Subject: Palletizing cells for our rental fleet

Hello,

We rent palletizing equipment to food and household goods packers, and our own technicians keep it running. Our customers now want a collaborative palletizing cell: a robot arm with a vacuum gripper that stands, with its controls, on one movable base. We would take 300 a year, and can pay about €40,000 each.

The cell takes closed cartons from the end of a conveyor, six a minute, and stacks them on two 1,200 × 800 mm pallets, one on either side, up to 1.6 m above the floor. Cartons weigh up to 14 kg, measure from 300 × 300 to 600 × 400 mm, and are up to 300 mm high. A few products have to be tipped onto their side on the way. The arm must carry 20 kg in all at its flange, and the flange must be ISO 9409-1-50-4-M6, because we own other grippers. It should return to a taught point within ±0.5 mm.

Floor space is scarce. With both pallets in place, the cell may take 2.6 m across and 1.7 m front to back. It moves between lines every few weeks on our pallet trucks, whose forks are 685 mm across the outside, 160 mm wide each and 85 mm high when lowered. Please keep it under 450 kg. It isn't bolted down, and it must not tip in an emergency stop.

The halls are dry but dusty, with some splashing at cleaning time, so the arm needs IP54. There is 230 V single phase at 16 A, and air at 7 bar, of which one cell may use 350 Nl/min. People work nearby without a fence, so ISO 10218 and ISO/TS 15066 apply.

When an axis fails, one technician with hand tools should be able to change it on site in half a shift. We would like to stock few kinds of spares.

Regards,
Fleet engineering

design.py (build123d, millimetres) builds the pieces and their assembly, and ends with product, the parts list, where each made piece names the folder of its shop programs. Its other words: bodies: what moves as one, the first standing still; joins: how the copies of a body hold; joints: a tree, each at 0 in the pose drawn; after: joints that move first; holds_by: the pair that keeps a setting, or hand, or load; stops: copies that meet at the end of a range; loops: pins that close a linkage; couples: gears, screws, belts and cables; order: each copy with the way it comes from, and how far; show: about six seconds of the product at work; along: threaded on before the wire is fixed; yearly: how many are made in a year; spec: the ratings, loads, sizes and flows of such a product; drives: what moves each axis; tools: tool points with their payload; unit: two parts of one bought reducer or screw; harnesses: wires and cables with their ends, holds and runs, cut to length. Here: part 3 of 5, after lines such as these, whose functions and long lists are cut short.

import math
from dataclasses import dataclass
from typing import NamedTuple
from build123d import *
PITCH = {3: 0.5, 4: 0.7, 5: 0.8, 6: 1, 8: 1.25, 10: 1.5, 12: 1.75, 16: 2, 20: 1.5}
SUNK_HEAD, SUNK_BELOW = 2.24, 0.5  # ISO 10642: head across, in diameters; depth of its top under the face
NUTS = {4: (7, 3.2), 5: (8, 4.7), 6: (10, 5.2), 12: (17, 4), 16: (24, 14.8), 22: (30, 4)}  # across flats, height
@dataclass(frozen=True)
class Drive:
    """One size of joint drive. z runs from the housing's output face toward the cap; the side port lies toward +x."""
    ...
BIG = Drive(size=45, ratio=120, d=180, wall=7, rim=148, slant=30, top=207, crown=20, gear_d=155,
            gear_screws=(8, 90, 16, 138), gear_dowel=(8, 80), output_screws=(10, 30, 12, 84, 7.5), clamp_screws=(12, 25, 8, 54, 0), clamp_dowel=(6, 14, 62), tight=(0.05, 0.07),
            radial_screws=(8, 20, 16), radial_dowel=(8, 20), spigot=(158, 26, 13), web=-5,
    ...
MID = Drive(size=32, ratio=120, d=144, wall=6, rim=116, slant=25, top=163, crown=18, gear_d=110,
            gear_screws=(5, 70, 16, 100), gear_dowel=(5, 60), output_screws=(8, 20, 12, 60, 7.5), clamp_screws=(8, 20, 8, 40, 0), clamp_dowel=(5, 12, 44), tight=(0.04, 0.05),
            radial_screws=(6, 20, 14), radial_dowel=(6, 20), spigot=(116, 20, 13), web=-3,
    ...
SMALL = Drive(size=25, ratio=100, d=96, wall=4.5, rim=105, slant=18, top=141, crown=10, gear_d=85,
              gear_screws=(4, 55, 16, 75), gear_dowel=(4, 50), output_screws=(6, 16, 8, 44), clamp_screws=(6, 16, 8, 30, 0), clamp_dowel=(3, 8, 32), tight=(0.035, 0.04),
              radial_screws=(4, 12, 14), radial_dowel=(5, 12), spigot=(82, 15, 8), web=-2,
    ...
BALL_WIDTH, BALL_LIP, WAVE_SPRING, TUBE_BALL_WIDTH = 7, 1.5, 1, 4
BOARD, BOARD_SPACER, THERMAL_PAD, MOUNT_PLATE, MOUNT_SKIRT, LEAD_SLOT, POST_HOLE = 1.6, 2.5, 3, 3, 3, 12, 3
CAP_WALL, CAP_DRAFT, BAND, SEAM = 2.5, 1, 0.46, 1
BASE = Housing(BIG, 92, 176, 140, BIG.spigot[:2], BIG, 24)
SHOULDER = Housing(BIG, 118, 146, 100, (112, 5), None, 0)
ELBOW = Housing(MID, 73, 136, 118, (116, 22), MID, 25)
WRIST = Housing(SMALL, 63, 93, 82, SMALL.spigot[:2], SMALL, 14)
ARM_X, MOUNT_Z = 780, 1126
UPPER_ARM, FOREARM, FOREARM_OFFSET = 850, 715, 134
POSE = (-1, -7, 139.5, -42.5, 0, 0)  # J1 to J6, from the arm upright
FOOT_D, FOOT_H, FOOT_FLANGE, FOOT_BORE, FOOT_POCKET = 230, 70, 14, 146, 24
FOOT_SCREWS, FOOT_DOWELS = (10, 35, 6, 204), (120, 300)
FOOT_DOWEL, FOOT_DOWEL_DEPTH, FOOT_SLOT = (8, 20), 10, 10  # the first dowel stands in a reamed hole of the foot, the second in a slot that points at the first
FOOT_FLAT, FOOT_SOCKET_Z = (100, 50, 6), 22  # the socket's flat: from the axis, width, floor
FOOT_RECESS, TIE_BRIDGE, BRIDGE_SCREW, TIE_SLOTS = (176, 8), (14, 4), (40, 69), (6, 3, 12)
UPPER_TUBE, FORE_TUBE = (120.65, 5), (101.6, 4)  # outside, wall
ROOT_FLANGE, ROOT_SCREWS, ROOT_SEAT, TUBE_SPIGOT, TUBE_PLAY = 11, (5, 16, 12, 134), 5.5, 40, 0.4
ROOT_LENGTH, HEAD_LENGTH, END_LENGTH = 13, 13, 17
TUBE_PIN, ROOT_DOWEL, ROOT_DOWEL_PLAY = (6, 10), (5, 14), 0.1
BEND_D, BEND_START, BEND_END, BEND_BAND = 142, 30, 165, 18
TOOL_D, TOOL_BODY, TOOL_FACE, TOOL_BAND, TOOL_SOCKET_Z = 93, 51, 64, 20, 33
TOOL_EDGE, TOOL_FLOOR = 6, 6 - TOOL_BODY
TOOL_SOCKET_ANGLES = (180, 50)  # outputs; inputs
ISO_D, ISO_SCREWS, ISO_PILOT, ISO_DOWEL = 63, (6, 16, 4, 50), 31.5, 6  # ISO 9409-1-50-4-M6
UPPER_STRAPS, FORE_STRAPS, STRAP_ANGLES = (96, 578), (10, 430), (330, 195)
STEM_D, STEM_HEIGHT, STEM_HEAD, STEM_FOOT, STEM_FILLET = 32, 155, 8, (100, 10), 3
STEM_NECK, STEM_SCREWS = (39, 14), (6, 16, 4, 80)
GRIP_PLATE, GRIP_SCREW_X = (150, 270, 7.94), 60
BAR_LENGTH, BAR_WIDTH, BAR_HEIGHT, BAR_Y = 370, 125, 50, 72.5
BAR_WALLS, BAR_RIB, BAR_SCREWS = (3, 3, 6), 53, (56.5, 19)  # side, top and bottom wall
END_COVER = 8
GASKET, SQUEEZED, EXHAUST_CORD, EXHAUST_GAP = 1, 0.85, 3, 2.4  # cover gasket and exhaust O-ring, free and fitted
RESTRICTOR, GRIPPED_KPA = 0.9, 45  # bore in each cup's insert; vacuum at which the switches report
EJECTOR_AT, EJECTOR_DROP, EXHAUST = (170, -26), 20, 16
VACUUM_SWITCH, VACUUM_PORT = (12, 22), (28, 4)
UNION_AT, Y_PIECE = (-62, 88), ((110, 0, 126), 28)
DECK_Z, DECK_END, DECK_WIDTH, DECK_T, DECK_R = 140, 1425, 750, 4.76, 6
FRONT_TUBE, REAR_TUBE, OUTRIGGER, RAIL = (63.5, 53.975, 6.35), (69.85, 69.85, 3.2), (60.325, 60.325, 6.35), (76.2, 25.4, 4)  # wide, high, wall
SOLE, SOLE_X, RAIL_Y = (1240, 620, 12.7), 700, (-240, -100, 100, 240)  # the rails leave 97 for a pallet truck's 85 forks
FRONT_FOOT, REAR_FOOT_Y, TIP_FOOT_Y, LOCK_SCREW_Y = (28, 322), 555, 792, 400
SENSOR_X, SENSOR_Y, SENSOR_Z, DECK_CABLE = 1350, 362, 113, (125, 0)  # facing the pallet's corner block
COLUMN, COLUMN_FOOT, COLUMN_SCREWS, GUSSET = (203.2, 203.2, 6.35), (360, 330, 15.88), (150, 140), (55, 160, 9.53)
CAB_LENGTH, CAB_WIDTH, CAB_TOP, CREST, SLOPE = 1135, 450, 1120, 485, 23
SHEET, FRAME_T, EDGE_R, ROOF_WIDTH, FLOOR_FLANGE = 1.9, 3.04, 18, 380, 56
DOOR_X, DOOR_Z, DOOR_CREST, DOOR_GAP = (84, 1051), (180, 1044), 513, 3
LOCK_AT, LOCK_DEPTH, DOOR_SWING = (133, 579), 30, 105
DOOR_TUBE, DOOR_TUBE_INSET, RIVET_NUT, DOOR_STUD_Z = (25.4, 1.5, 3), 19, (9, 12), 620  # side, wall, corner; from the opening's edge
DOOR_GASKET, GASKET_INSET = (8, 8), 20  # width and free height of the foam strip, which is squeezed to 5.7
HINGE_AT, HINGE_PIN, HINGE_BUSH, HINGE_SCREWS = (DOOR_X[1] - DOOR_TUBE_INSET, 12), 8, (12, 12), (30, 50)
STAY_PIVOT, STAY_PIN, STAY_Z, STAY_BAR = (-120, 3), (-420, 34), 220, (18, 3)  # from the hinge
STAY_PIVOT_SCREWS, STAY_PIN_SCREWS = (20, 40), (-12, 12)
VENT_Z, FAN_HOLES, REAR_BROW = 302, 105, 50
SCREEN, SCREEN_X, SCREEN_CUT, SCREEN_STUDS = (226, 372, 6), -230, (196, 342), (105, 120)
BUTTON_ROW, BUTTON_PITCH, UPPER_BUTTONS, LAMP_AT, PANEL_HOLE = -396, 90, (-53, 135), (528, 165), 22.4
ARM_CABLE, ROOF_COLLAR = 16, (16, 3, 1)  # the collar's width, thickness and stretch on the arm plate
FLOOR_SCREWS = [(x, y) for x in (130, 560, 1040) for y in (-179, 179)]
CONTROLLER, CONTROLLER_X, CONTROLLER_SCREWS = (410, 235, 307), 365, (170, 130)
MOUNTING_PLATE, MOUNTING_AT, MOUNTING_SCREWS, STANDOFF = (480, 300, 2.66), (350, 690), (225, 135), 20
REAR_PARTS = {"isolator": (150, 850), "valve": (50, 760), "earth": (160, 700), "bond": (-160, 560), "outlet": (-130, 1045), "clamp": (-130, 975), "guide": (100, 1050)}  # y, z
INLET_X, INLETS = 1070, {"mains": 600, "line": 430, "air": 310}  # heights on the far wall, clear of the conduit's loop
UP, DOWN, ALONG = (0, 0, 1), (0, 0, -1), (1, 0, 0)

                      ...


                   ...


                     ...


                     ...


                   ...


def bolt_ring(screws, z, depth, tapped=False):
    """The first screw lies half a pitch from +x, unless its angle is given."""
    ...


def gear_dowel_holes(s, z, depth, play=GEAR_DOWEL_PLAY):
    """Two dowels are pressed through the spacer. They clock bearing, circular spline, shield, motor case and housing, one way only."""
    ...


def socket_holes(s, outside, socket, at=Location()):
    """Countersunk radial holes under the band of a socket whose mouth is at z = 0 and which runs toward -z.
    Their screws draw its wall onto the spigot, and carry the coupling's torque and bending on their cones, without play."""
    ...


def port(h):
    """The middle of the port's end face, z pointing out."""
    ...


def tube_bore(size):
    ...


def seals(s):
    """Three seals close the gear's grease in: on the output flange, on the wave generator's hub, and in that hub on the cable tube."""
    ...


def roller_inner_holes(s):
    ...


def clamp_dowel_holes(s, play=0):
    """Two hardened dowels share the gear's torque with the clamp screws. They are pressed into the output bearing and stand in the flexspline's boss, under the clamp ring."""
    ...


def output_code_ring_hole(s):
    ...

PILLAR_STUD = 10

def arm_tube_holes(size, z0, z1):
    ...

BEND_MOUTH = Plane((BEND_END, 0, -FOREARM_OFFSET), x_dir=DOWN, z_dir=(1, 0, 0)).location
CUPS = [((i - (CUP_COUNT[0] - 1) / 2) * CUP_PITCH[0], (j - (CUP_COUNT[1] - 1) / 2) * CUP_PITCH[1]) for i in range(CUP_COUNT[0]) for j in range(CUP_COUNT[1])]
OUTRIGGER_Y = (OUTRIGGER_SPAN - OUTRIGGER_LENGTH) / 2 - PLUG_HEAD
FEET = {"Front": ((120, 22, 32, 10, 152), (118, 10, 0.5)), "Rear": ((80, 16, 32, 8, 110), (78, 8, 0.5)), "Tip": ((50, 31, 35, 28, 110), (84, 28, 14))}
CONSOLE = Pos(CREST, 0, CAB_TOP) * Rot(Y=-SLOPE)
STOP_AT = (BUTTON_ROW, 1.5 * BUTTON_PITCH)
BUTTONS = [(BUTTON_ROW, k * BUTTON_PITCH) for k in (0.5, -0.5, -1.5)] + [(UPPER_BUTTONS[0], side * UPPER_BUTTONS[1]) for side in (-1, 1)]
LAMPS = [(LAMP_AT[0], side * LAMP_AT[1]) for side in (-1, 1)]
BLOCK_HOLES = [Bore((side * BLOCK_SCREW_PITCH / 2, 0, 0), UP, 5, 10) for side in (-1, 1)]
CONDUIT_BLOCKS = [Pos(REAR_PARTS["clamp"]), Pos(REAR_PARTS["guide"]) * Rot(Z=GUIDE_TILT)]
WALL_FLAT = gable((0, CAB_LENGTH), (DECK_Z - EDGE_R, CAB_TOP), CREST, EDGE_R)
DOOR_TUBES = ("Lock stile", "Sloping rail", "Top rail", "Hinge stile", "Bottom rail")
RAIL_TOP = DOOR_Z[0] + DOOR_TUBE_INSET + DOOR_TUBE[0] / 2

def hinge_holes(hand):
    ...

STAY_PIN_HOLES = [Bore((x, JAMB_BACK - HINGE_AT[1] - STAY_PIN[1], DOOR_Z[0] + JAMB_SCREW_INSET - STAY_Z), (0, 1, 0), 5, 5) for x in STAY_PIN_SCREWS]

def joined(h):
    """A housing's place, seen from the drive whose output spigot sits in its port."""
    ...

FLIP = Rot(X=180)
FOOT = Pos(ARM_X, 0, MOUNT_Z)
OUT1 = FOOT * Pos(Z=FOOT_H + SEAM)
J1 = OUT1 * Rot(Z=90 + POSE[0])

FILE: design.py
OUT2 = J1 * port(BASE) * Pos(Z=SEAM)
J2 = OUT2 * Rot(Z=POSE[1])
ROOT = J2 * port(SHOULDER)
UPPER_SPAN = UPPER_ARM - SHOULDER.port_x - ELBOW.port_x
J3 = ROOT * Pos(Z=UPPER_SPAN) * FLIP * port(ELBOW).inverse()
OUT3 = J3 * Rot(Z=180 + POSE[2])
BEND = OUT3 * Pos(Z=-SEAM)
FORE_SPAN = FOREARM - BEND_END - WRIST.port_x
J4 = BEND * BEND_MOUTH * Pos(Z=FORE_SPAN) * FLIP * port(WRIST).inverse()
OUT4 = J4 * Rot(Z=-POSE[3])
J5 = OUT4 * joined(WRIST)
OUT5 = J5 * Rot(Z=90 + POSE[4])
J6 = OUT5 * joined(WRIST)
OUT6 = J6 * Rot(Z=180 + POSE[5])
TOOL = OUT6 * Pos(Z=-SEAM)
FLANGE = TOOL * Pos(Z=-TOOL_FACE)
GRIPPER = FLANGE * Pos(Z=-STEM_HEIGHT)
BARS = [GRIPPER * Pos(0, side * BAR_Y, -GRIP_PLATE[2] - BAR_HEIGHT / 2) for side in (-1, 1)]
BAR_ENDS = [[bar * Rot(Z=turn) * Plane.YZ.offset(BAR_LENGTH / 2).location for bar in BARS] for turn in (180, 0)]
EJECTORS = [bar * Pos(*EJECTOR_AT, BAR_HEIGHT / 2) for bar in BARS]
UNION = GRIPPER * Pos(UNION_AT)
Y_PLACE = GRIPPER * Pos(Y_PIECE[0]) * Rot(Y=90 + Y_PIECE[1])
HEAD, FORE, FORE_END = ROOT * Pos(Z=UPPER_SPAN), BEND * BEND_MOUTH, BEND * BEND_MOUTH * Pos(Z=FORE_SPAN)
STRAPS = [link * Pos(Z=z) * Rot(Z=a) for link, heights, a in zip((ROOT, FORE), (UPPER_STRAPS, FORE_STRAPS), STRAP_ANGLES) for z in heights]
FOOT_SOCKET = FOOT * Plane((FOOT_FLAT[0], 0, FOOT_SOCKET_Z), x_dir=DOWN, z_dir=(1, 0, 0)).location
BRIDGE = FOOT * Pos(BRIDGE_SCREW[0], 0, FOOT_RECESS[1] - TIE_BRIDGE[1])
TOOL_SOCKETS = [TOOL * facing(polar(TOOL_D / 2, a, -TOOL_SOCKET_Z), polar(1, a)) for a in TOOL_SOCKET_ANGLES]
TOOL_BOARD_PLACE = TOOL * Pos(Z=TOOL_FLOOR + BOARD_SPACER)
VACUUM_SWITCHES = [at * Pos(*VACUUM_PORT, SQUEEZED + END_COVER) for at in BAR_ENDS[1]]
UPPER_CUT, FORE_CUT = (UPPER_TUBE, ROOT_LENGTH, UPPER_SPAN - HEAD_LENGTH), (FORE_TUBE, 0, FORE_SPAN - END_LENGTH)  # section, from, to
TUBE_PINS = [link * facing(h.at, h.along) for link, cut in ((ROOT, UPPER_CUT), (FORE, FORE_CUT)) for h in arm_tube_holes(*cut)]
CASES = {BIG: [J1, J2], MID: [J3], SMALL: [J4, J5, J6]}
OUTPUTS = {BIG: [OUT1, OUT2], MID: [OUT3], SMALL: [OUT4, OUT5, OUT6]}
# The eight couplings: mouth of the socket, its outside, its bore and depth
COUPLINGS = {BIG: [(FOOT * Pos(Z=FOOT_H), BASE.port_d, BASE.socket), (J1 * port(BASE), BASE.port_d, BASE.socket)],
             MID: [(J3 * port(ELBOW), ELBOW.port_d, ELBOW.socket), (BEND, BEND_D, MID.spigot[:2])],
             SMALL: [*((j * port(WRIST), WRIST.port_d, WRIST.socket) for j in CASES[SMALL]), (TOOL, TOOL_D, WRIST.socket)]}

ACROSS = Rot(X=90)  # a tube along y, or a sheet that faces the viewer
FRONT_BEAM = Pos(FRONT_TUBE[0] / 2, 0, DECK_Z - FRONT_TUBE[1] / 2) * ACROSS
REAR_BEAM = Pos(DECK_END + REAR_TUBE[0] / 2, 0, DECK_Z - REAR_TUBE[1] / 2) * ACROSS
OUTRIGGER_X, OUTRIGGER_Z = DECK_END + REAR_TUBE[2] + OUTRIGGER[0] / 2, DECK_Z - REAR_TUBE[1] + REAR_TUBE[2] + OUTRIGGER[1] / 2
OUTRIGGERS = [Pos(OUTRIGGER_X, 0, OUTRIGGER_Z) * Rot(Z=turn) * ACROSS * Pos(Z=OUTRIGGER_Y) for turn in (0, 180)]
FOOT_PLACES = {name: [Pos(x, side * y) for side in (-1, 1)] for name, x, y in (("Front", *FRONT_FOOT), ("Rear", OUTRIGGER_X, REAR_FOOT_Y), ("Tip", OUTRIGGER_X, TIP_FOOT_Y))}
FOOT_NUT_Z = {"Front": DECK_Z - FRONT_TUBE[1], "Rear": DECK_Z - REAR_TUBE[1], "Tip": OUTRIGGER_Z - OUTRIGGER[1] / 2}
SENSORS = [Plane((SENSOR_X, side * SENSOR_Y, SENSOR_Z), x_dir=(-side, 0, 0), z_dir=(0, side, 0)).location for side in (-1, 1)]
SOLE_Z = DECK_Z - DECK_T - SOLE[2]

COLUMN_SEAT = Pos(ARM_X, 0, DECK_Z + COLUMN_FOOT[2])
NEAR_WALL, FAR_WALL = Pos(Y=-CAB_WIDTH / 2) * ACROSS, Pos(Y=CAB_WIDTH / 2) * ACROSS
FRONT_WALL, REAR_WALL = Plane.YZ.location, Plane.YZ.offset(CAB_LENGTH).location
ON_REAR = {name: REAR_WALL * Pos(at) for name, at in REAR_PARTS.items()}
ON_FAR = {name: FAR_WALL * Pos(INLET_X, z) * Rot(Y=180) for name, z in INLETS.items()}
GUIDE, LOCK = REAR_WALL * CONDUIT_BLOCKS[1], NEAR_WALL * Pos(LOCK_AT)
# Each earth stud, the wall that it stands in, and how many lugs it takes: mains earth, bonding of door and base, door
EARTHS = [(ON_REAR["earth"] * FLIP, SHEET, 2), (ON_REAR["bond"] * FLIP, SHEET, 2),
          (NEAR_WALL * Plane((HINGE_AT[0] - DOOR_TUBE[0] / 2 + DOOR_TUBE[1], DOOR_STUD_Z, -SHEET - DOOR_TUBE[0] / 2), x_dir=(0, 1, 0), z_dir=(-1, 0, 0)).location, DOOR_TUBE[1], 1)]
LUG_SEATS = [at * Pos(Z=sheet + NUTS[6][1]) for at, sheet, _ in EARTHS]
HINGES = [Pos(HINGE_AT[0], HINGE_AT[1] - CAB_WIDTH / 2, z) * Rot(Y=turn) for z, turn in zip(DOOR_Z, (0, 180))]
STAY_ENDS = [Pos(HINGE_AT[0] + x, HINGE_AT[1] - CAB_WIDTH / 2 + y, STAY_Z) for x, y in (STAY_PIVOT, STAY_PIN)]
STAY = Plane(STAY_ENDS[0].position, x_dir=STAY_ENDS[1].position - STAY_ENDS[0].position, z_dir=UP).location
STAY_NUTS = [STAY_ENDS[0] * Pos(x, 0, RAIL_TOP - STAY_Z) for x in STAY_PIVOT_SCREWS]
SCREEN_PLACE, STOP_PLACE, FAN = CONSOLE * Pos(X=SCREEN_X), CONSOLE * Pos(STOP_AT), FRONT_WALL * Pos(0, VENT_Z, SHEET)
BUTTON_PLACES, LAMP_PLACES = [CONSOLE * Pos(at) for at in BUTTONS], [Pos(*at, CAB_TOP) for at in LAMPS]
PANEL_PARTS = [LOCK, STOP_PLACE, *BUTTON_PLACES, *LAMP_PLACES, ON_FAR["mains"], ON_FAR["air"], ON_FAR["line"], ON_REAR["outlet"]]
PLATE = FAR_WALL * Pos(*MOUNTING_AT, SHEET + STANDOFF)
PLATE_FACE = PLATE * Pos(Z=MOUNTING_PLATE[2])
RAIL_UNITS = {"Breaker": (140, (36, 86, 68)), "Mains terminals": (70, (48, 60, 46)), "Power supply": (-20, (40, 124, 112))}  # place, sizes
ON_RAIL = {name: PLATE_FACE * Pos(X=x) for name, (x, _) in RAIL_UNITS.items()}
CONTROLLER_TOP = Pos(CONTROLLER_X, 0, DECK_Z + CONTROLLER[2])
# Tie mounts: the piece that each sticks to, and its place, with x along the bundle
WALL_TIES = {"console low": (80, 600, 90), "console high": (80, 800, 90), "fan high": (40, 680, 90), "fan low": (40, 480, 90), "lamps low": (635, 640, 90), "lamps high": (610, 1000, 90),
             "feed rear": (960, 900, 0), "feed front": (700, 900, 0), "valve front": (720, 520, 0), "valve rear": (960, 520, 0),
             "line front": (720, 460, 0), "line rear": (960, 460, 0)}
SOLE_TIES = (1270, 1130, 850, 620, 340, 190)  # along the sensors' cables, clear of the fork lanes
GRIPPER_TIE = (58, 52)
TIES = {**{name: ("Far wall-1", FAR_WALL * Pos(x, z, SHEET) * Rot(Z=a)) for name, (x, z, a) in WALL_TIES.items()},
        **{f"row {k}": ("Roof-1", CONSOLE * Pos(BUTTON_ROW - 60, y, -SHEET) * FLIP * Rot(Z=90)) for k, y in enumerate((160, 90, 0, -90))},
        **{f"roof {k}": ("Roof-1", Pos(600, y, CAB_TOP - SHEET) * FLIP * Rot(Z=90)) for k, y in enumerate((150, -80))},
        **{f"{name} {k}": ("Sole plate-1", Pos(x, side * 20, SOLE_Z) * FLIP) for side, name in ((-1, "near sensor"), (1, "far sensor")) for k, x in enumerate(SOLE_TIES)},
        "pedestal": ("Pedestal tube-1", Pos(ARM_X, -COLUMN[1] / 2, 720) * ACROSS * Rot(Z=25)),
        "gripper": ("Gripper plate-1", GRIPPER * Pos(GRIPPER_TIE))}


def ball_corners(k, turn):
    """Both places of the corner piece at the k-th corner of the side view."""
    return [Pos(WALL_FLAT[k][0], side * (CAB_WIDTH / 2 - EDGE_R), WALL_FLAT[k][1]) * ACROSS * Rot(Z=turn) * Rot(X=90 + 90 * side) for side in (-1, 1)]


def screw_ring(screws, z, flipped=True):
    return [Pos(h.at) * Rot(X=180 * flipped) for h in bolt_ring(screws, z, 0)]


def three(circle, angles, z):
    return [Pos(polar(circle / 2, a, z)) * Rot(Z=a + 30) for a in angles]


def radial_screws(s):
    return [facing(h.at, -Vector(h.along)) * Pos(Z=-SUNK_BELOW) for at, outside, socket in COUPLINGS[s] for h in socket_holes(s, outside, socket, at)]


def radial_dowels(s):
    return [at * facing((BAND + SUNK_BELOW - outside / 2, 0, -socket[1] / 2), ALONG) for at, outside, socket in COUPLINGS[s]]


def gear_dowels(s):
    return [Pos(h.at) for h in gear_dowel_holes(s, s.gear_dowel_z, 0)]


def clamp_dowels(s):
    return [facing(h.at, h.along) for h in clamp_dowel_holes(s)]


def tie_posts(s):
    return [Pos(*at, s.board_z + BOARD) for at in s.posts[:2]]


def copies(piece, places, pattern=(Location(),)):
    return [place * spot * piece for place in places for spot in pattern]


# ================================================================ parts list
WHITE, GREY, BLACK, BRIGHT = "#d9dfe2 paint", "#66675f paint", "#141517 paint", "aluminium"
ALU, CAST, STEEL, THIN_STEEL, STAINLESS = "aluminium 6061-T6", "aluminium A356", "mild steel S235", "steel DC01", "stainless steel 304"


def made(material, finish, *names, **more):
    return {name: {"folder": name.lower().replace(" ", "_"), "material": material, "finish": finish, **more} for name in names}


def bought(name, finish, material, grams, *threads, **more):
    return {"bought": name, "finish": finish, "material": material, "grams": grams, **({"threads": list(threads)} if threads else {}), **more}


def thread(male, d, z0, z1, at=(0, 0), pitch=None):
    return {"male": male, "d": d, "pitch": pitch or PITCH[d], "from": [*at[:2], z0], "to": [*at[:2], z1]}


def taps(bores):
    return [{"male": False, "d": h.d, "pitch": PITCH[h.d], "from": h.at, "to": tuple(Vector(h.at) + Vector(h.along) * h.depth)} for h in bores]


def screw(standard, d, length, **more):
    """The screws of arm and pedestal are of class 10.9, the flexsplines' clamp screws of 12.9, and the washers 300 HV; all in arm and gripper are set with medium threadlocker."""
    return {"bought": f"{standard} M{d}x{length}", **more}


M22 = thread(True, 22, 0, -12, pitch=1.5)
# Motor N m and W, brake N m; grams of output bearing (outer, inner), gear (circular spline, flexspline, wave generator), stator, rotor, brake
RATINGS = {BIG: (7, 1500, 10, (1300, 1150, 1150, 400, 750, 1750, 480, 600)), MID: (3, 800, 4, (510, 410, 440, 150, 300, 640, 170, 240)),
           SMALL: (1, 300, 1.8, (260, 180, 205, 75, 140, 280, 85, 150))}


def drive_pieces(s):
    torque, watts, holding, grams = RATINGS[s]
    pin, pin_length, _ = s.clamp_dowel
    roller = f"crossed roller bearing {s.roller[0]}x{s.gear_d}x{s.roller[2]} with mounting holes"
    gear = f"strain wave reducer set size {s.size}, {s.ratio}:1"
    motor = f"frameless servo motor {s.stator[0]} mm, 48 V {watts} W {torque} N m, potted"
    brake = f"spring-applied brake 48 V 6 W {holding} N m"
    encoder = f"dual absolute inductive encoder 5 V, bore {s.tube_ball[1]}"
    ball = {"bought": f"BEARING {s.ball[0]}"} if s != BIG else bought("ball bearing 6807, 35x47x7", "steel", "bearing steel 100Cr6", 15)
    tube_ball = bought("ball bearing {}, {}x{}x{}".format(*s.tube_ball, TUBE_BALL_WIDTH), "steel", "bearing steel 100Cr6", s.tube_ball[1] / 10)
    ring_taps = [thread(False, h.d, s.roller_z, s.spacer_z, h.at) for h in roller_inner_holes(s)]
    tap = output_code_ring_hole(s)
    set_screw_tap = {"male": False, "d": 3, "pitch": PITCH[3], "from": tap.at, "to": (-s.tube_ball[1] / 2, *tap.at[1:])}
    pieces = {
        "Output bearing outer": bought(roller, "steel", "bearing steel 100Cr6", grams[0]), "Output bearing inner": bought(roller, "steel", "bearing steel 100Cr6", grams[1], *ring_taps),
        "Circular spline": bought(gear, "blackened steel", "ductile iron", grams[2]), "Flexspline": bought(gear, "steel", "alloy steel 42CrMo4", grams[3]),
        "Wave generator": bought(gear, "steel", "alloy steel 42CrMo4", grams[4]),
        "Stator": bought(motor, "copper", "electrical steel M270-35A", grams[5]), "Rotor": bought(motor, "blackened steel", "steel C45", grams[6]),
        "Brake": bought(brake, "zinc steel", STEEL, grams[7]), "Brake disc": bought(brake, "blackened steel", "steel C45", grams[7] // 12),
        "Brake hub": bought(brake, "blackened steel", "steel C45", s.size // 4),
        "Encoder reader": bought(encoder, "green plastic", "FR4", s.size // 2), "Motor code ring": bought(encoder, BRIGHT, ALU, s.size // 6),
        "Output code ring": bought(encoder, BRIGHT, ALU, s.size // 9, set_screw_tap),
        "Rotor bearing inner": ball, "Rotor bearing outer": ball, "Tube bearing inner": tube_ball, "Tube bearing outer": tube_ball,
        "Snap ring": bought(f"snap ring for a {s.ball[2]} mm bore", "blackened steel", "spring steel", 2, flexible=True),
        "Wave spring": bought(f"wave spring washer for a {s.ball[2]} mm bore, 2.5 mm free", "steel", "spring steel", 1, flexible=True),
        **{name: bought(f"radial shaft seal {bore:.0f}x{outside:.0f}x{width}", "black rubber", "rubber NBR", round(outside * width / 60)) for name, (bore, outside, width, _) in seals(s).items()},
        "Cable bush": bought(f"bell-mouthed cable bush for a {tube_bore(s.tube):.1f} mm bore", "white plastic", "TPU", 1),
        "Thermal pad": bought(f"self-adhesive thermal gap pad {THERMAL_PAD} mm, 6 W/mK", "grey rubber", "silicone", s.size // 8),
        "Tie post": bought(f"snap-in cable tie post, {s.posts[2]} high", "white plastic", "PA6", 1),
        "Board spacer": bought(f"spacer 3.2x6x{BOARD_SPACER}", "brass", "brass C360", 0.4),
        "Cap pillar": bought(f"hex pillar M3x{s.pillars[1]} male-female", "brass", "brass C360", 4, thread(True, 3, 0, -PILLAR_STUD), thread(False, 3, s.pillars[1], s.pillars[1] - 7)),
        "Gear screw": screw("ISO4762", *s.gear_screws[:2]), "Output screw": screw("ISO4762", *s.output_screws[:2]), "Clamp screw": screw("ISO4762", *s.clamp_screws[:2]),
        "Radial screw": screw("ISO10642", *s.radial_screws[:2]), "Set screw": screw("ISO4026", 3, 3),
        "Radial dowel": {"bought": "ISO2338 {}x{}".format(*s.radial_dowel)}, "Gear dowel": {"bought": "ISO2338 {}x{}".format(*s.gear_dowel)},
        "Clamp dowel": bought(f"hardened dowel pin ISO 8734 {pin}x{pin_length}", "steel", "bearing steel 100Cr6", round(pin ** 2 * pin_length / 160, 1)),
        "Brake screw": screw("ISO7380", 3, 16), "Mount screw": screw("ISO10642", 3, 25), "Cap screw": screw("ISO4762", 3, 8, finish="blackened steel")}
    sized = lambda *names: [f"{name} {s.size}" for name in names]
    return {**{f"{name} {s.size}": piece for name, piece in pieces.items()},
            **made(ALU, BRIGHT, *sized("Output flange", "Gear spacer", "Front shield", "Motor case", "Encoder mount")),
            **made("alloy steel 42CrMo4", "steel", *sized("Rotor shaft", "Clamp ring")), **made(STAINLESS, "stainless steel", *sized("Cable tube")),
            **made("ABS", "#17181a plastic", *sized("Cap")), **made("foam", "black rubber", *sized("Cap gasket")), **made("FR4", "green plastic", *sized("Drive board"))}


def all_pieces():
    screen, stop = "15 inch touch panel PC 24 V 25 W", "emergency stop button 22 mm, two NC contacts, 24 V"
    lamp, isolator = "LED dome lamp 45 mm 24 V 1 W", "rotary isolator switch 230 V 20 A, two poles"
    plug, cup = "M23 angled power and bus plug 48 V, four 28 A contacts for 6 mm2 and four signal contacts", f"bellows suction cup 35 mm with M8 insert and {RESTRICTOR} mm restrictor"
    hinge, stay, lock = "concealed screw-on pivot hinge", "screw-on sliding door stay", f"sealed quarter-turn cam lock 22 mm, {LOCK_DEPTH} long"
    feet = {}
    for name, (disc, pad) in FEET.items():
        foot = f"levelling foot {max(disc[0], pad[0])} mm, M16, with non-slip rubber sole"
        feet[f"{name} foot"] = bought(foot, "chrome", STEEL, {"Front": 1500, "Rear": 760, "Tip": 220}[name], thread(True, 16, disc[2] + 12, disc[4]))
        feet[f"{name} foot pad"] = bought(foot, "#222326 rubber" if name == "Tip" else "#f07418 rubber", "rubber NBR", 90)
    return {
        **made(STEEL, BLACK, "Deck", "Sole plate", "Frame rail", "Sensor bracket", "Front cross tube", "Rear cross tube", "Outrigger", "Pedestal foot", "Pedestal tube", "Gusset", "Arm plate"),
        **made(THIN_STEEL, GREY, "Door wall", "Far wall", "Roof", "Rear wall", "Sill", "Panel frame", "Front panel", "Door jamb", "Door"), **made(STEEL, GREY, *DOOR_TUBES),
        **made(STAINLESS, GREY, "Brow corner", "Crest corner", "Rear corner"), **made("galvanised steel DX51D", "zinc steel", "Mounting plate"),
        **made(CAST, WHITE, "Arm foot", "Base housing", "Shoulder housing", "Elbow housing", "Wrist housing", "Forearm bend"), **made("aluminium 5052-H32", "#2b2d30 paint", "Rating plate"),
        **made(ALU, WHITE, "Upper arm root", "Upper arm tube", "Upper arm head", "Forearm tube", "Forearm end"),
        **made(ALU, BRIGHT, "Tool flange", "Stem", "Gripper plate"), **made("aluminium 6063-T6", BRIGHT, "Gripper bar"),
        **made("stainless spring steel 301", "stainless steel", "Base band", "Upper arm band", "Elbow band", "Wrist band", "Tool band", flexible=True),
        **made("acetal (POM)", "#242528 plastic", "Front cover", "Exhaust cover", "Tie bridge"), **made("rubber NBR", "black rubber", "Cover gasket"), **made("rubber EPDM", "black rubber", "Roof collar"),
        **drive_pieces(BIG), **drive_pieces(MID), **drive_pieces(SMALL), **feet, **made("FR4", "green plastic", "Tool board"),
        "Front tube plug": bought("ribbed tube plug 63.5x54", "black plastic", "LDPE", 15), "Outrigger plug": bought("ribbed tube plug 60x60", "black plastic", "LDPE", 15),
        "Crossbar screw": screw("ISO7380", 6, 12, finish="stainless steel"), "Foot lock nut": {"bought": "ISO4032 M16"},
        "Pedestal screw": screw("ISO4762", 12, 35), "Pedestal washer": {"bought": "ISO7089 M12"}, "Deck screw": screw("ISO4762", 8, 16),
        "Pallet sensor": bought("diffuse photoelectric sensor M12, 24 V 0.5 W", "black plastic", "PBT-GF30", 20, thread(True, 12, 0, -30, pitch=1)),
        "Sensor nut": bought("sensor nut M12x1", "zinc steel", STEEL, 4, thread(False, 12, 0, 4, pitch=1)),
        "Deck grommet": bought("grommet 32x24", "black rubber", "rubber EPDM", 5), "Roof grommet": bought(f"slit oblong sealing grommet 52x32 for {ARM_CABLE} mm cable", "black rubber", "rubber EPDM", 10),
        "Controller": bought("robot controller 230 V 2500 W with mains filter, 48 V supply with 1.6 kJ buffer, safety contactors and relay with fixed 0.5 s delay, braking chopper, fused brake and logic outputs and 24 V inputs and outputs",
                             "dark grey paint", THIN_STEEL, 18500),
        "Panel frame nut": {"bought": "ISO4032 M5"}, "Rail nut": {"bought": "ISO4032 M5"},
        "Door nut": bought("flush rivet nut M6", "zinc steel", STEEL, 3, thread(False, 6, 0, -RIVET_NUT[1])),
        "Door gasket": bought("self-adhesive closed-cell EPDM foam strip {}x{}".format(*DOOR_GASKET), "black rubber", "foam", 28),
        "Panel screw": screw("ISO7380", 5, 12, finish="stainless steel"), "Door screw": screw("ISO7380", 6, 12, finish="stainless steel"), "Valve screw": screw("ISO7380", 5, 10), "Rail screw": screw("ISO7380", 5, 10),
        "Plate screw": screw("ISO7380", 6, 12), "Fan stud": {"bought": "STUD M4x35", "finish": GREY}, "Fan nut": {"bought": "ISO4032 M4"}, "Screen nut": {"bought": "ISO4032 M5"},
        "Earth stud": {"bought": "STUD M6x20"}, "Earth nut": {"bought": "ISO4032 M6"}, "Lug nut": {"bought": "ISO4032 M6"},
        "Fan": bought("filter fan 120x25, 24 V 3 W", "black plastic", "PBT-GF30", 170),
        **{f"{name} hinge": bought(f"{hinge}, {name.lower()}", "zinc steel", STEEL, 85, *taps(hinge_holes(hand))) for name, hand in (("Lower", -1), ("Upper", 1))},
        "Hinge bush": bought("weld-in bush {}x{}x{}".format(HINGE_PIN, *HINGE_BUSH), "steel", STEEL, 6), "Hinge washer": {"bought": f"ISO7089 M{HINGE_PIN}"},
        "Stay bar": bought(stay, "zinc steel", STEEL, 180), "Stay pivot": bought(stay, "zinc steel", STEEL, 34), "Stay pin": bought(stay, "zinc steel", STEEL, 75, *taps(STAY_PIN_HOLES)),
        "Jamb screw": screw("ISO7380", 5, 8), "Stay screw": screw("ISO7380", 6, 12),
        "Line socket": bought("M12 8-pin bulkhead socket 24 V 2 A for a 22 mm hole, with leads and cap", "chrome", "brass C360", 40, M22),
        "Lock body": bought(lock, "chrome", "zinc", 40, M22), "Lock cam": bought(lock, "zinc steel", "zinc", 45),
        "Touchscreen": bought(screen, "#77786f paint", ALU, 3000, *(thread(True, 5, 0, -10, at) for at in corners(*SCREEN_STUDS))),
        "Screen glass": bought(screen, "#a6a7a0 plastic", "glass", 200),
        "Stop switch": bought(stop, "chrome", "zinc", 50, M22), "Stop mushroom": bought(stop, "#d42313 plastic", "PC", 10),
        "Button": bought("push button switch 22 mm, one NO contact, 24 V", "stainless steel", STAINLESS, 30, M22),
        "Lamp base": bought(lamp, "black plastic", "PC", 35, M22), "Lamp dome": bought(lamp, "#ececea plastic", "PC", 12),
        "Isolator knob": bought(isolator, "#d42313 plastic", "PA6", 40, M22), "Isolator": bought(isolator, "grey plastic", "PA6-GF30 V0", 130, thread(False, 22, -SHEET, -16, pitch=1.5)),
        "Conduit clamp": bought("ribbed strain-relief clamp with tapped base, for 22 mm conduit", "black plastic", "PA6", 70, *taps(BLOCK_HOLES)), "Conduit screw": screw("ISO7380", 5, 10),
        "Conduit guide": bought("bell-mouthed gliding feed-through with tapped base, for 22 mm conduit", "black plastic", "PA6", 140, *taps(BLOCK_HOLES)),
        "Air outlet": bought("sealed push-in bulkhead elbow M22 for 8 mm tube", "chrome", "brass C360", 110, M22),
        "Mains gland": bought("cable gland M22 for 10 mm cable", "black plastic", "PA6", 14, M22),
        "Filter regulator": bought("filter regulator 5 um with shut-off, 10 bar, 12 mm inlet, bulkhead outlet", "light grey paint", "aluminium A380", 420, M22),
        "Panel nut": bought("panel nut M22x1.5", "zinc steel", STEEL, 6, thread(False, 22, 0, 4, pitch=1.5)),
        "Air valve": bought("solenoid valve 3/2 normally open, 24 V 3 W, M8 socket, 8 mm push-in ports", BRIGHT, ALU, 220, *(thread(False, 5, -SHEET, -12, (x, 0)) for x in (-12, 12))),
        "Weld standoff": bought("weld standoff M6x20", "steel", STEEL, 13, thread(False, 6, 0, -STANDOFF)),
        "Top hat rail": bought("top hat rail 35x7.5, 400 long", "zinc steel", THIN_STEEL, 140),
        "Breaker": bought("circuit breaker C16, two poles, 230 V 16 A", "light grey plastic", "PA6-GF30 V0", 230),
        "Mains terminals": bought("rail terminal block set L, N, PE, 230 V 24 A", "grey plastic", "PA6 V0", 110),
        "Power supply": bought("rail power supply 230 V to 24 V 120 W", BRIGHT, "PC-ABS V0", 600),
        "Tie mount": bought("self-adhesive cable tie mount 28x28", "white plastic", "PA6", 2),
        "Foot dowel": {"bought": "ISO2338 {}x{}".format(*FOOT_DOWEL)}, "Tool dowel": {"bought": "ISO2338 6x14"}, "Root screw": screw("ISO4762", *ROOT_SCREWS[:2]),
        "Foot screw": screw("ISO4762", *FOOT_SCREWS[:2]), "Foot washer": {"bought": "ISO7089 M10"}, "Bridge screw": screw("ISO7380", 4, 12),
        "Foot socket": bought("M23 panel socket 48 V with leads, four 28 A and four signal contacts", "chrome", "zinc", 70, thread(True, 20, 0, -14), thread(True, 22, 14, 28, pitch=1)),
        "Arm plug": bought(plug, "chrome", "zinc", 120, thread(False, 22, 14, 28, pitch=1)), "Plug boot": bought(plug, "black rubber", "TPE", 30),
        "Root dowel": {"bought": "ISO2338 {}x{}".format(*ROOT_DOWEL)}, "Tube pin": {"bought": "ISO2338 {}x{}".format(*TUBE_PIN), "finish": WHITE},
        "Tool socket": bought("M8 4-pin panel socket 24 V 3 A with leads", "stainless steel", STAINLESS, 8, thread(True, 10, 0, -9)),
        "Tool board spacer": bought(f"spacer 3.2x6x{BOARD_SPACER}", "brass", "brass C360", 0.4), "Tool board screw": screw("ISO7380", 3, 10),
        "Tool tie post": bought(f"snap-in cable tie post, {SMALL.posts[2]} high", "white plastic", "PA6", 1),
        "Vacuum switch": bought(f"vacuum sensor M5 with PNP switching output at -{GRIPPED_KPA} kPa, 24 V 0.5 W", "black plastic", "PBT-GF30", 8, thread(True, 5, 0, -6)),
        "Upper arm strap": bought("conduit clip with strap for a 120 mm tube", "#e4e8ea plastic", "PA6", 7, flexible=True),
        "Forearm strap": bought("conduit clip with strap for a 100 mm tube", "#e4e8ea plastic", "PA6", 6, flexible=True),
        "Tool screw": screw("ISO4762", *ISO_SCREWS[:2]), "Stem screw": screw("ISO4762", *STEM_SCREWS[:2], finish="stainless steel"),
        "Exhaust seal": {"bought": f"ORING {EXHAUST}x{EXHAUST_CORD}"}, "Bar screw": screw("ISO7380", 6, 16, finish="stainless steel"), "Cover screw": screw("ISO7380", 4, 20, finish="stainless steel"),
        "Ejector": bought("multistage vacuum ejector with silencer, 5.5 bar, 140 Nl/min, drawing 150 Nl/min at -25 kPa and 70 at -45 kPa", "black plastic", "PA6-GF30", 120,
                          thread(False, 10, -BAR_WALLS[1], -BAR_WALLS[1] - 9)),
        "Air fitting": bought("push-in fitting M10 for 8 mm tube", "chrome", "brass C360", 16, thread(True, 10, 0, -10)),
        "Elbow union": bought("push-in elbow union 8 mm with M6 stud", "light grey plastic", "PBT-GF30", 12, thread(True, 6, 0, -7)),
        "Y piece": bought("push-in Y connector 8 mm", "#a9a69c plastic", "PBT-GF30", 12),
        "Cup insert": bought(cup, "blackened steel", ALU, 4, thread(True, 8, 0, 6)), "Suction cup": bought(cup, "#0a5fd8 plastic", "silicone", 10)}


# ================================================================ axes, bodies and joins
LINKS = ("frame", "turret", "upper arm", "forearm", "wrist", "hand", "tool")


def names(piece, count, first=1):
    return [f"{piece}-{k}" for k in range(first, first + count)]


class Joint(NamedTuple):
    number: int
    name: str
    drive: Drive
    copy: int  # among the drives of its size
    housing: str
    limit: float  # each way from the upright arm
    speed: float
    rated: float
    peak: float

    case = property(lambda j: CASES[j.drive][j.copy])
    output = property(lambda j: OUTPUTS[j.drive][j.copy])
    rides = property(lambda j: j.drive == BIG)  # the housing is on the link that moves
    case_link = property(lambda j: LINKS[j.number - (not j.rides)])
    output_link = property(lambda j: LINKS[j.number - j.rides])
    coupling = property(lambda j: (j.drive, j.copy + (not j.rides)))  # the one that its output flange enters

    def one(self, piece):
        return f"{piece} {self.drive.size}-{self.copy + 1}"

    def each(self, *pieces):
        return [self.one(piece) for piece in pieces]

    def set(self, piece, count):
        return names(f"{piece} {self.drive.size}", count, count * self.copy + 1)


JOINTS = [Joint(1, "base", BIG, 0, "Base housing-1", 270, 120, 670, 1070), Joint(2, "shoulder", BIG, 1, "Shoulder housing-1", 175, 120, 670, 1070),
          Joint(3, "elbow", MID, 0, "Elbow housing-1", 175, 150, 280, 450), Joint(4, "wrist 1", SMALL, 0, "Wrist housing-1", 360, 180, 80, 150),
          Joint(5, "wrist 2", SMALL, 1, "Wrist housing-2", 360, 180, 80, 150), Joint(6, "wrist 3", SMALL, 2, "Wrist housing-3", 360, 180, 80, 150)]
BANDS = {"Base band-1": "Arm foot-1", "Base band-2": "Base housing-1", "Upper arm band-1": "Elbow housing-1", "Elbow band-1": "Forearm bend-1",
         **dict(zip(names("Wrist band", 3), names("Wrist housing", 3))), "Tool band-1": "Tool flange-1"}
STRAP_NAMES = [*names("Upper arm strap", 2), *names("Forearm strap", 2)]
DOOR_FRAME = [f"{name}-1" for name in DOOR_TUBES]
NUT_TUBES = (0, 0, 4, 4, 3, 3, 2, 1, 4, 4)  # the tube that each of the door's rivet nuts is set in
CUP_TOTAL = 2 * len(CUPS)


def radial(s, k):
    """The screws of the k-th coupling of a size."""
    return names(f"Radial screw {s.size}", s.radial_screws[2], s.radial_screws[2] * k + 1)


def dowel(s, k):
    return f"Radial dowel {s.size}-{k + 1}"


def fixings(s, k):
    return [*radial(s, k), dowel(s, k)]


def all_bodies():
    bodies = {
        "frame": ["Deck-1"],
        "turret": ["Base band-2", "Rating plate-1", *fixings(BIG, 1)],
        "upper arm": ["Upper arm root-1", "Upper arm tube-1", "Upper arm head-1", "Upper arm band-1", "Root dowel-1", *names("Root screw", ROOT_SCREWS[2]), *names("Tube pin", 4), *fixings(MID, 0), *STRAP_NAMES[:2]],
        "forearm": ["Forearm bend-1", "Forearm tube-1", "Forearm end-1", "Elbow band-1", "Wrist band-1", *names("Tube pin", 4, 5), *fixings(MID, 1), *fixings(SMALL, 0), *STRAP_NAMES[2:]],
        "wrist": ["Wrist band-2", *fixings(SMALL, 1)],
        "hand": ["Wrist band-3", *fixings(SMALL, 2)],
        "tool": ["Tool flange-1", "Tool band-1", "Tool board-1", "Tool tie post-1", f"Tie mount-{len(TIES)}", *fixings(SMALL, 3), "Tool dowel-1", "Stem-1", "Gripper plate-1", "Elbow union-1", "Y piece-1",
                 *(name for piece, count in (("Tool screw", 4), ("Stem screw", 4), ("Bar screw", 8), ("Gripper bar", 2), ("Cover gasket", 4), ("Front cover", 2), ("Exhaust cover", 2),
                                             ("Tool socket", 2), ("Tool board spacer", 3), ("Tool board screw", 3), ("Vacuum switch", 2),
                                             ("Cover screw", 16), ("Ejector", 2), ("Exhaust seal", 2), ("Air fitting", 2), ("Cup insert", CUP_TOTAL), ("Suction cup", CUP_TOTAL)) for name in names(piece, count))],
        "door": ["Door-1", *DOOR_FRAME, "Door gasket-1", *names("Door screw", 8), *names("Door nut", 10), *names("Hinge bush", 2), *names("Stay screw", 2),
                 "Stay pivot-1", "Lock body-1", "Panel nut-1", "Earth stud-3", "Earth nut-3", "Lug nut-3"],
        "stay": ["Stay bar-1"],
        "lock": ["Lock cam-1"]}
    for j in JOINTS:
        s = j.drive
        bodies[j.case_link] += [j.housing, *j.each("Lip seal", "Output bearing outer", "Gear spacer", "Circular spline", "Front shield", "Snap ring", "Shaft seal", "Motor case", "Stator", "Wave spring",
                                                   "Brake", "Encoder mount", "Encoder reader", "Tube bearing outer", "Thermal pad", "Drive board", "Cap gasket", "Cap"),
                                *j.set("Gear screw", s.gear_screws[2]), *j.set("Gear dowel", 2), *j.set("Rotor bearing outer", 2), *j.set("Tie post", 2),
                                *(name for piece in ("Brake screw", "Mount screw", "Board spacer", "Cap pillar", "Cap screw") for name in j.set(piece, 3))]
        bodies[j.output_link] += [*j.each("Output flange", "Output bearing inner", "Flexspline", "Clamp ring", "Cable tube", "Tube bearing inner", "Output code ring", "Set screw"),
                                  *j.set("Output screw", s.output_screws[2]), *j.set("Clamp screw", s.clamp_screws[2]), *j.set("Clamp dowel", 2), *j.set("Cable bush", 2)]
        bodies[f"{j.name} rotor"] = [*j.each("Rotor shaft", "Rotor", "Wave generator", "Tube seal", "Brake hub", "Brake disc", "Motor code ring"), *j.set("Rotor bearing inner", 2)]
    return bodies


def all_joins():
    to = lambda host, how, *guests: [[guest, host, how] for guest in guests]
    pairs = lambda a, b, count, how: [[*pair, how] for pair in zip(names(a, count), names(b, count))]
    joins = [
        # MIG fillet welds
        *to("Deck-1", "weld", "Sole plate-1", "Front cross tube-1", "Rear cross tube-1", *names("Sensor bracket", 2)),
        *(join for host in ("Sole plate-1", "Front cross tube-1", "Rear cross tube-1") for join in to(host, "weld", *names("Frame rail", len(RAIL_Y)))),
        *to("Pedestal tube-1", "weld", "Pedestal foot-1", "Arm plate-1", *names("Gusset", 4)), *to("Pedestal foot-1", "weld", *names("Gusset", 4)),
        # TIG seams, ground flush
        *(join for k, wall in enumerate(("Door wall-1", "Far wall-1"), 1)
          for join in to(wall, "weld", "Roof-1", "Rear wall-1", "Panel frame-1", f"Brow corner-{k}", f"Crest corner-{k}", f"Rear corner-{k}")),
        *to("Roof-1", "weld", "Rear wall-1"), *to("Panel frame-1", "weld", "Sill-1", "Roof-1", *names("Panel frame nut", 6)),
        *to("Door wall-1", "weld", "Door jamb-1"), *([DOOR_FRAME[k - 1], tube, "weld"] for k, tube in enumerate(DOOR_FRAME)),
        *to("Bottom rail-1", "weld", "Hinge bush-1"), *to("Top rail-1", "weld", "Hinge bush-2"), *to("Hinge stile-1", "weld", "Earth stud-3"),
        *to("Far wall-1", "weld", *names("Weld standoff", 4)),
        # Structural epoxy, which leaves the finished ends true and in temper
        *to("Upper arm tube-1", "glue", "Upper arm root-1", "Upper arm head-1"), *to("Forearm tube-1", "glue", "Forearm bend-1", "Forearm end-1"),
        # The plugs' ribs, the studs' clinching heads and the dowels' m6 oversize are drawn at the size of the hole
        *to("Front cross tube-1", "press", *names("Front tube plug", 2)), *pairs("Outrigger plug", "Outrigger", 2, "press"),
        *to("Front panel-1", "press", *names("Fan stud", 4)), *to("Rear wall-1", "press", *names("Earth stud", 2)),
        *([nut, DOOR_FRAME[k], "crimp"] for nut, k in zip(names("Door nut", 10), NUT_TUBES)), *(["Door gasket-1", tube, "glue"] for tube in DOOR_FRAME), *to("Roof-1", "glue", "Roof collar-1"),
        *to("Arm plate-1", "press", *names("Foot dowel", 2)), *to("Tool flange-1", "press", "Tool dowel-1"), *to("Shoulder housing-1", "press", "Root dowel-1"),
        *to("Upper arm tube-1", "press", *names("Tube pin", 4)), *to("Forearm tube-1", "press", *names("Tube pin", 4, 5)),
        *to("Upper arm head-1", "press", dowel(MID, 0)), *to("Forearm end-1", "press", dowel(SMALL, 0)), *to("Base housing-1", "glue", "Rating plate-1"), *to("Tool board-1", "snap", "Tool tie post-1"),
        *to("Top hat rail-1", "snap", *(f"{name}-1" for name in RAIL_UNITS)), *([f"Tie mount-{k}", host, "glue"] for k, (host, _) in enumerate(TIES.values(), 1)),
        *to("Touchscreen-1", "glue", "Screen glass-1"), *pairs("Lamp dome", "Lamp base", 2, "glue"),  # each comes closed from its maker
        *([band, host, "clamp"] for band, host in BANDS.items()),  # a band grips by its own spring
        *to("Upper arm tube-1", "clamp", *STRAP_NAMES[:2]), *to("Forearm tube-1", "clamp", *STRAP_NAMES[2:])]
    for j in JOINTS:
        joins += [*to(j.one("Rotor shaft"), "press", *j.each("Wave generator", "Brake hub"), *j.set("Rotor bearing inner", 2)),
                  *to(j.one("Rotor shaft"), "glue", j.one("Rotor")), *to(j.one("Brake hub"), "glue", j.one("Motor code ring")), *to(j.one("Motor case"), "glue", j.one("Stator")),
                  *to(j.one("Cable tube"), "glue", j.one("Output flange")), *to(j.one("Encoder mount"), "glue", *j.each("Encoder reader", "Thermal pad")),
                  *to(j.housing, "press", j.one("Lip seal")), *to(j.one("Front shield"), "press", j.one("Shaft seal")), *to(j.one("Wave generator"), "press", j.one("Tube seal")),
                  *to(j.one("Output flange"), "press", j.set("Cable bush", 2)[0]), *to(j.one("Cable tube"), "press", j.set("Cable bush", 2)[1], j.one("Tube bearing inner")),
                  *to(j.one("Gear spacer"), "press", *j.set("Gear dowel", 2)), *to(j.one("Output bearing inner"), "press", *j.set("Clamp dowel", 2)), *to(j.one("Output flange"), "press", dowel(*j.coupling)),
                  *to(j.one("Front shield"), "snap", j.one("Snap ring")), *to(j.one("Drive board"), "snap", *j.set("Tie post", 2))]
    return joins


# ================================================================ order of assembly
def put(what, place=None, travel=0, side=UP):
    """A step; the copies come from that side of a place, or from the opposite one if travel is negative."""
    step = {"put": [what] if isinstance(what, str) else list(what)}
    return step | {"from": [math.copysign(1, travel) * v for v in way(place, side)], "travel": abs(travel)} if travel else step


def group(name, *steps):
    return {"group": name, "steps": list(steps)}


def dowel_step(s, k):
    return put(dowel(s, k), radial_dowels(s)[k], -30)


def drive_steps(j):
    """A joint is built on the bench, upward from its output bearing. The two splines are meshed in view, the wave generator is turned into them last,
    and the housing is lowered over the stack once that runs evenly. Everything that is pressed on the rotor shaft goes on while both its ends can be backed."""
    s, at = j.drive, j.case
    front = lambda *what: put(what, at, -s.top - 60)
    rear = lambda *what: put(what, at, s.top)
    bearing = lambda k: (j.set("Rotor bearing inner", 2)[k], j.set("Rotor bearing outer", 2)[k])
    aside = lambda name, side, *steps: (group(f"{j.name} {name}", *steps), side(f"@{j.name} {name}"))
    return group(f"{j.name} drive", put(j.each("Output bearing outer", "Output bearing inner")), rear(*j.set("Clamp dowel", 2)), rear(j.one("Flexspline")),
                 rear(j.one("Clamp ring")), rear(*j.set("Clamp screw", s.clamp_screws[2])),
                 *aside("spacer", rear, put(j.one("Gear spacer")), rear(*j.set("Gear dowel", 2))), rear(j.one("Circular spline")),
                 *aside("shaft", rear, put(j.one("Rotor shaft")), rear(j.one("Rotor")), rear(*bearing(1)), rear(j.one("Brake hub")),
                        *aside("shield", front, put(j.one("Front shield")), front(*bearing(0)), front(j.one("Snap ring")), front(j.one("Shaft seal"))),
                        front(j.one("Wave generator")), front(j.one("Tube seal")), rear(j.one("Motor code ring"))),
                 rear(j.one("Wave spring")), *aside("stator", rear, put(j.one("Motor case")), front(j.one("Stator"))),
                 rear(j.housing), front(*j.set("Gear screw", s.gear_screws[2])), front(j.one("Lip seal")),
                 *aside("output", front, put(j.one("Output flange")), dowel_step(*j.coupling), rear(j.one("Cable tube"))), front(*j.set("Output screw", s.output_screws[2])),
                 rear(j.one("Output code ring")), put(j.one("Set screw"), at, -s.d, ALONG), rear(*j.each("Brake", "Brake disc")), rear(*j.set("Brake screw", 3)),
                 *aside("encoder", rear, put(j.one("Encoder mount")), front(j.one("Encoder reader"))), rear(*j.set("Mount screw", 3)),
                 rear(*j.each("Tube bearing inner", "Tube bearing outer")), *(side(bush) for side, bush in zip((front, rear), j.set("Cable bush", 2))),
                 rear(j.one("Thermal pad"), *j.set("Board spacer", 3)), rear(j.one("Drive board")), rear(*j.set("Cap pillar", 3)), rear(*j.set("Tie post", 2)))


def coupling_steps(s, k, band):
    return [*(put(name, at, 30) for name, at in zip(radial(s, k), radial_screws(s)[s.radial_screws[2] * k:])), {"put": [band], "in_place": "opened"}]


def cap_steps(j):
    return [put(j.one("Cap gasket"), j.case, 130), put(j.one("Cap"), j.case, 130), put(j.set("Cap screw", 3), j.case, 40)]

def all_steps():
    world, along, sideways = Location(), ALONG, (0, 1, 0)
    sides = ((1, -1), (2, 1))
    from_below = lambda what, at, off: {"put": what, "path": [way(at, (0, 0, off)), [0, -math.copysign(100, at.position.Y), 0], [0, 0, -CAB_TOP]]}
    mounts = lambda host, how=put: [how([f"Tie mount-{k}"], at, 60) for k, (on, at) in enumerate(TIES.values(), 1) if on == host]
    panel_parts = [["Lock body-1", "Lock cam-1"], ["Stop switch-1", "Stop mushroom-1"], *([name] for name in names("Button", 5)),
                   *([f"Lamp base-{k}", f"Lamp dome-{k}"] for k in (1, 2)), ["Mains gland-1"], ["Filter regulator-1"], ["Line socket-1"], ["Air outlet-1"]]
    base = [put("Deck-1"), *(put(f"Sensor bracket-{k}", world, -side * 100, sideways) for k, side in sides),
            put("Sole plate-1", world, -200), put(names("Frame rail", len(RAIL_Y)), world, -200), put("Front cross tube-1", world, -100, along), put("Rear cross tube-1", world, 100, along),
            *(put(f"{piece}-{k}", world, side * 260, sideways) for piece in ("Outrigger", "Outrigger plug", "Front tube plug", "Pallet sensor") for k, side in sides),
            *(put(f"Sensor nut-{k}", world, -side * 45, sideways) for k, side in sides),
            put(names("Crossbar screw", 2), world, -40, along), put("Crossbar screw-3", world, 40), put("Deck grommet-1", world, 40), *mounts("Sole plate-1")]
    for k, (name, n) in enumerate(((name, n) for name in FEET for n in (1, 2)), 1):
        base += [group(f"foot {k}", put([f"{name} foot-{n}", f"{name} foot pad-{n}"]), put(f"Foot lock nut-{k}", world, 120)), put(f"@foot {k}", world, -160)]
    pedestal = [group("pedestal", put("Pedestal foot-1"), put("Pedestal tube-1", world, 100), put(names("Gusset", 4), world, 1000), put("Arm plate-1", world, 100), put(names("Foot dowel", 2), world, 40)),
                put("@pedestal", world, 100), *mounts("Pedestal tube-1"),
                *(put(names(f"Pedestal {piece}", 4), world, 1000) for piece in ("washer", "screw")), put("Controller-1", world, 1000), put(names("Deck screw", 4), world, 1000)]
    cabinet = [group("cabinet", put("Roof-1"), put("Far wall-1", FAR_WALL, -100), put(names("Weld standoff", 4), FAR_WALL, 500), put("Rear wall-1", REAR_WALL, 100),
                     group("door side", put("Door wall-1"), put("Door jamb-1", NEAR_WALL, -80)), put("@door side", NEAR_WALL, 100),
                     put("Sill-1", FRONT_WALL, -60), {"put": ["Panel frame-1"], "path": [[10, 0, 0], [0, 0, -800]]}, put(names("Panel frame nut", 6), FRONT_WALL, 30),
                     *(put([f"{piece} corner-{k}" for piece in ("Brow", "Crest", "Rear")], world, side * 60, sideways) for k, side in sides),
                     put(names("Earth stud", 2), REAR_WALL, 40), put(names("Earth nut", 2), REAR_WALL, -40),
                     *(step for k, (part, at) in enumerate(zip(panel_parts, PANEL_PARTS), 1) if k > 1
                       for step in (put(part, at, 80), {"put": [f"Panel nut-{k}"], "path": [way(at, (0, 0, -50)), tuple(Vector(ARM_X, 0) - at.position)]})),
                     *mounts("Far wall-1"), *mounts("Roof-1", from_below), put("Roof collar-1", world, -CAB_TOP),
                     put(["Touchscreen-1", "Screen glass-1"], CONSOLE, 100), put(names("Screen nut", 4), CONSOLE, -60),
                     put("Isolator knob-1", REAR_WALL, 60), from_below(["Isolator-1"], ON_REAR["isolator"], -80), put("Air valve-1", REAR_WALL, -40), put(names("Valve screw", 2), REAR_WALL, 40),
                     put("Roof grommet-1", world, 120), put("Conduit clamp-1", REAR_WALL, 60), from_below(names("Conduit screw", 2), ON_REAR["clamp"], -120),
                     put("Conduit guide-1", REAR_WALL, 60), from_below(names("Conduit screw", 2, 3), GUIDE, -120),
                     group("electrics", put("Mounting plate-1"), put("Top hat rail-1", PLATE, 40), put(names("Rail screw", 2), PLATE, 40), put(names("Rail nut", 2), PLATE, -20),
                           *(put(f"{name}-1", PLATE, 60) for name in RAIL_UNITS)),
                     {"put": ["@electrics"], "path": [[0, -100, 0], [0, 0, -800]]}, put(names("Plate screw", 4), PLATE, 60)),
               put("@cabinet", world, 1100),
               *({"put": [name], "path": [[0, 0, 340], [40 if x < CONTROLLER_X else -60, 0, 0], [0, -CAB_WIDTH - y, 0]]} for name, (x, y) in zip(names("Deck screw", 6, 5), FLOOR_SCREWS)),
               *({"put": [name], "path": [way(at, (0, 0, 25)), [-150, 0, 0], [0, -CAB_WIDTH, 0]]} for name, at in zip(names("Lug nut", 2), LUG_SEATS))]
    j1, j2, j3, j4, j5, j6 = JOINTS
    pins = [put(name, at, -30) for name, at in zip(names("Tube pin", 8), TUBE_PINS)]
    arm = [group("arm foot", put("Arm foot-1"), put("Tie bridge-1", world, -30), put(names("Bridge screw", 2), world, -30)), put("@arm foot", world, 100),
           *(put(names(f"Foot {piece}", FOOT_SCREWS[2]), world, 100) for piece in ("washer", "screw")), put("Foot socket-1", FOOT_SOCKET, 60), put(["Arm plug-1", "Plug boot-1"], FOOT_SOCKET, 30),
           drive_steps(j1), put("@base drive", J1, 100), *coupling_steps(BIG, 0, "Base band-1"),
           drive_steps(j2), put("@shoulder drive", J2, 150), *coupling_steps(BIG, 1, "Base band-2"),
           put("Root dowel-1", ROOT, 30), put("Upper arm root-1", ROOT, 60), put(names("Root screw", ROOT_SCREWS[2]), ROOT, 100),
           group("upper arm", put("Upper arm head-1"), dowel_step(MID, 0), put("Upper arm tube-1", ROOT, -60), *pins[2:4]), put("@upper arm", ROOT, 100), *pins[:2],
           drive_steps(j3), put("@elbow drive", ROOT, 100), *coupling_steps(MID, 0, "Upper arm band-1"),
           group("forearm", put("Forearm end-1"), dowel_step(SMALL, 0), put("Forearm tube-1", FORE, -60), put("Forearm bend-1", FORE, -60), *pins[4:]),
           put("@forearm", J3, -100), *coupling_steps(MID, 1, "Elbow band-1"),
           drive_steps(j4), put("@wrist 1 drive", FORE, 100), *coupling_steps(SMALL, 0, "Wrist band-1"),
           drive_steps(j5), put("@wrist 2 drive", J4, -100), *coupling_steps(SMALL, 1, "Wrist band-2"),
           drive_steps(j6), put("@wrist 3 drive", J5, -100), *coupling_steps(SMALL, 2, "Wrist band-3"),
           group("tool flange", put("Tool flange-1"), put("Tool dowel-1", TOOL, -30),
                 *(put(what, TOOL, 60) for what in (names("Tool board spacer", 3), "Tool board-1", names("Tool board screw", 3), "Tool tie post-1")),
                 *(put(name, at, 30) for name, at in zip(names("Tool socket", 2), TOOL_SOCKETS))), put("@tool flange", TOOL, -60), *coupling_steps(SMALL, 3, "Tool band-1"),
           *(step for j in JOINTS for step in cap_steps(j)), put("Rating plate-1", J1, -30, along)]
    gripper = [group("stem", put("Stem-1"), put("Gripper plate-1", GRIPPER, -30), put(names("Stem screw", 4), GRIPPER, 200),
                     put("Elbow union-1", GRIPPER, 40), *mounts("Gripper plate-1")), put("@stem", GRIPPER, -40), put(names("Tool screw", 4), GRIPPER, -200)]
    for k in (1, 2):
        cover = lambda name, end, travel: (put(what, GRIPPER, travel, along) for what in (f"Cover gasket-{end}", f"{name} cover-{k}", names("Cover screw", 4, 4 * end - 3)))
        gripper += [group(f"bar {k}", put(f"Gripper bar-{k}"), put(f"Ejector-{k}", GRIPPER, 160, along), put(f"Air fitting-{k}", GRIPPER, 40), put(f"Exhaust seal-{k}", GRIPPER, 40, along),
                          *cover("Front", k, -40), *cover("Exhaust", k + 2, 40), put(f"Vacuum switch-{k}", GRIPPER, 40, along),
                          *(put(names(piece, len(CUPS), len(CUPS) * (k - 1) + 1), GRIPPER, -40) for piece in ("Cup insert", "Suction cup"))),
                    put(f"@bar {k}", GRIPPER, -60), put(names("Bar screw", 4, 4 * k - 3), GRIPPER, 40)]
    gripper += [put("Y piece-1", GRIPPER, 200, along), *({"put": [name], "in_place": "tied"} for name in STRAP_NAMES)]
    door = [put(["Stay pivot-1", "Stay bar-1", "Stay pin-1"], world, 40), put(names("Jamb screw", 2, 5), NEAR_WALL, 60),
            group("door frame", put(DOOR_FRAME[0]), *(put(tube, NEAR_WALL, 40) for tube in DOOR_FRAME[1:]), *(put(f"Hinge bush-{k}", at, -20) for k, at in enumerate(HINGES, 1)),
                  put("Earth stud-3", LUG_SEATS[2], 30), put(names("Door nut", 8), NEAR_WALL, 30), put(names("Door nut", 2, 9), world, 30), put("Door gasket-1", NEAR_WALL, -30),
                  *(put(nut, LUG_SEATS[2], 30) for nut in ("Earth nut-3", "Lug nut-3")), put("Hinge washer-1", world, -30), put("Lower hinge-1", world, -30), put("Upper hinge-1", world, 30)),
            put("@door frame", NEAR_WALL, 80), *({"put": names("Jamb screw", 2, first), "path": [[0, 30, 0], [0, 0, rise], [0, -150, 0]]} for first, rise in ((1, 100), (3, -100))),
            put(names("Stay screw", 2), world, 40)]
    front = [group("door skin", put("Door-1"), put("Lock body-1", LOCK, 40), put("Panel nut-1", LOCK, -40)), put("@door skin", NEAR_WALL, 80), put(names("Door screw", 8), NEAR_WALL, 40),
             {"put": ["Lock cam-1"], "path": [[0, 100, 0], [-300, 0, 0]]},
             group("front", put("Front panel-1"), put(names("Fan stud", 4), FRONT_WALL, -50), put("Fan-1", FRONT_WALL, 60), put(names("Fan nut", 4), FRONT_WALL, 30)),
             put("@front", FRONT_WALL, -100), put(names("Panel screw", 6), FRONT_WALL, -40)]
    return base + pedestal + cabinet + arm + gripper + door + front


# ================================================================ wiring
def end(on, by, place, at, out, row=None, **more):
    return {"on": on, "by": by, "at": point(place, at), "out": way(place, out), **({"row": way(place, row)} if row else {}), **more}


def through(place, *points):
    return [point(place, p) for p in points]


def tied(*mounts, high=10, **more):
    return {name: {"tie": f"Tie mount-{list(TIES).index(name) + 1}", "at": point(TIES[name][1], (0, 0, high)), "along": way(TIES[name][1], ALONG), **more} for name in mounts}


def harness(name, after, ends, runs, **more):
    """Each stretch from one end or hold to the next gets its length from the cut list."""
    lengths, runs = iter(CUT_LENGTHS.get(name, ())), [dict(run) if isinstance(run, dict) else {"via": run} for run in runs]
    for run in runs:
        run["via"] = [item for stop in run["via"][:-1] for item in ([stop, next(lengths, 0)] if isinstance(stop, str) else [stop])] + run["via"][-1:]
    return {"name": name, "after": after, "ends": ends, "runs": runs, **more}


def pin_to_pin(nets, colours, size, amps, a="a", b="b", first=1):
    return [[net, f"{a}.{first + k}", f"{b}.{1 + k}", f"{size} {colour}", amps] for k, (net, colour) in enumerate(zip(nets.split(), colours.split()))]


def on_board(j, number, **more):
    return {"board": j.one("Drive board"), "ref": f"J{number}", **more}


def arch(j, number, foot, high):
    """From a plug of a drive board, over and down to a hole or notch."""
    s, plug, foot = j.drive, Vector(j.drive.plugs[number - 1][:2]), Vector(foot)
    return through(j.case, *((*tuple(plug + (foot - plug) * share)[:2], s.board_z + high * rise) for share, rise in ((0.2, 0.93), (0.5, 1), (0.85, 0.88), (1, 0.55), (1, 0))))


MOTOR_LEADS = {BIG: ("U V W", "AWG10", 32), MID: ("U U V V W W", "AWG18", 8.7), SMALL: ("U V W", "AWG18", 6)}
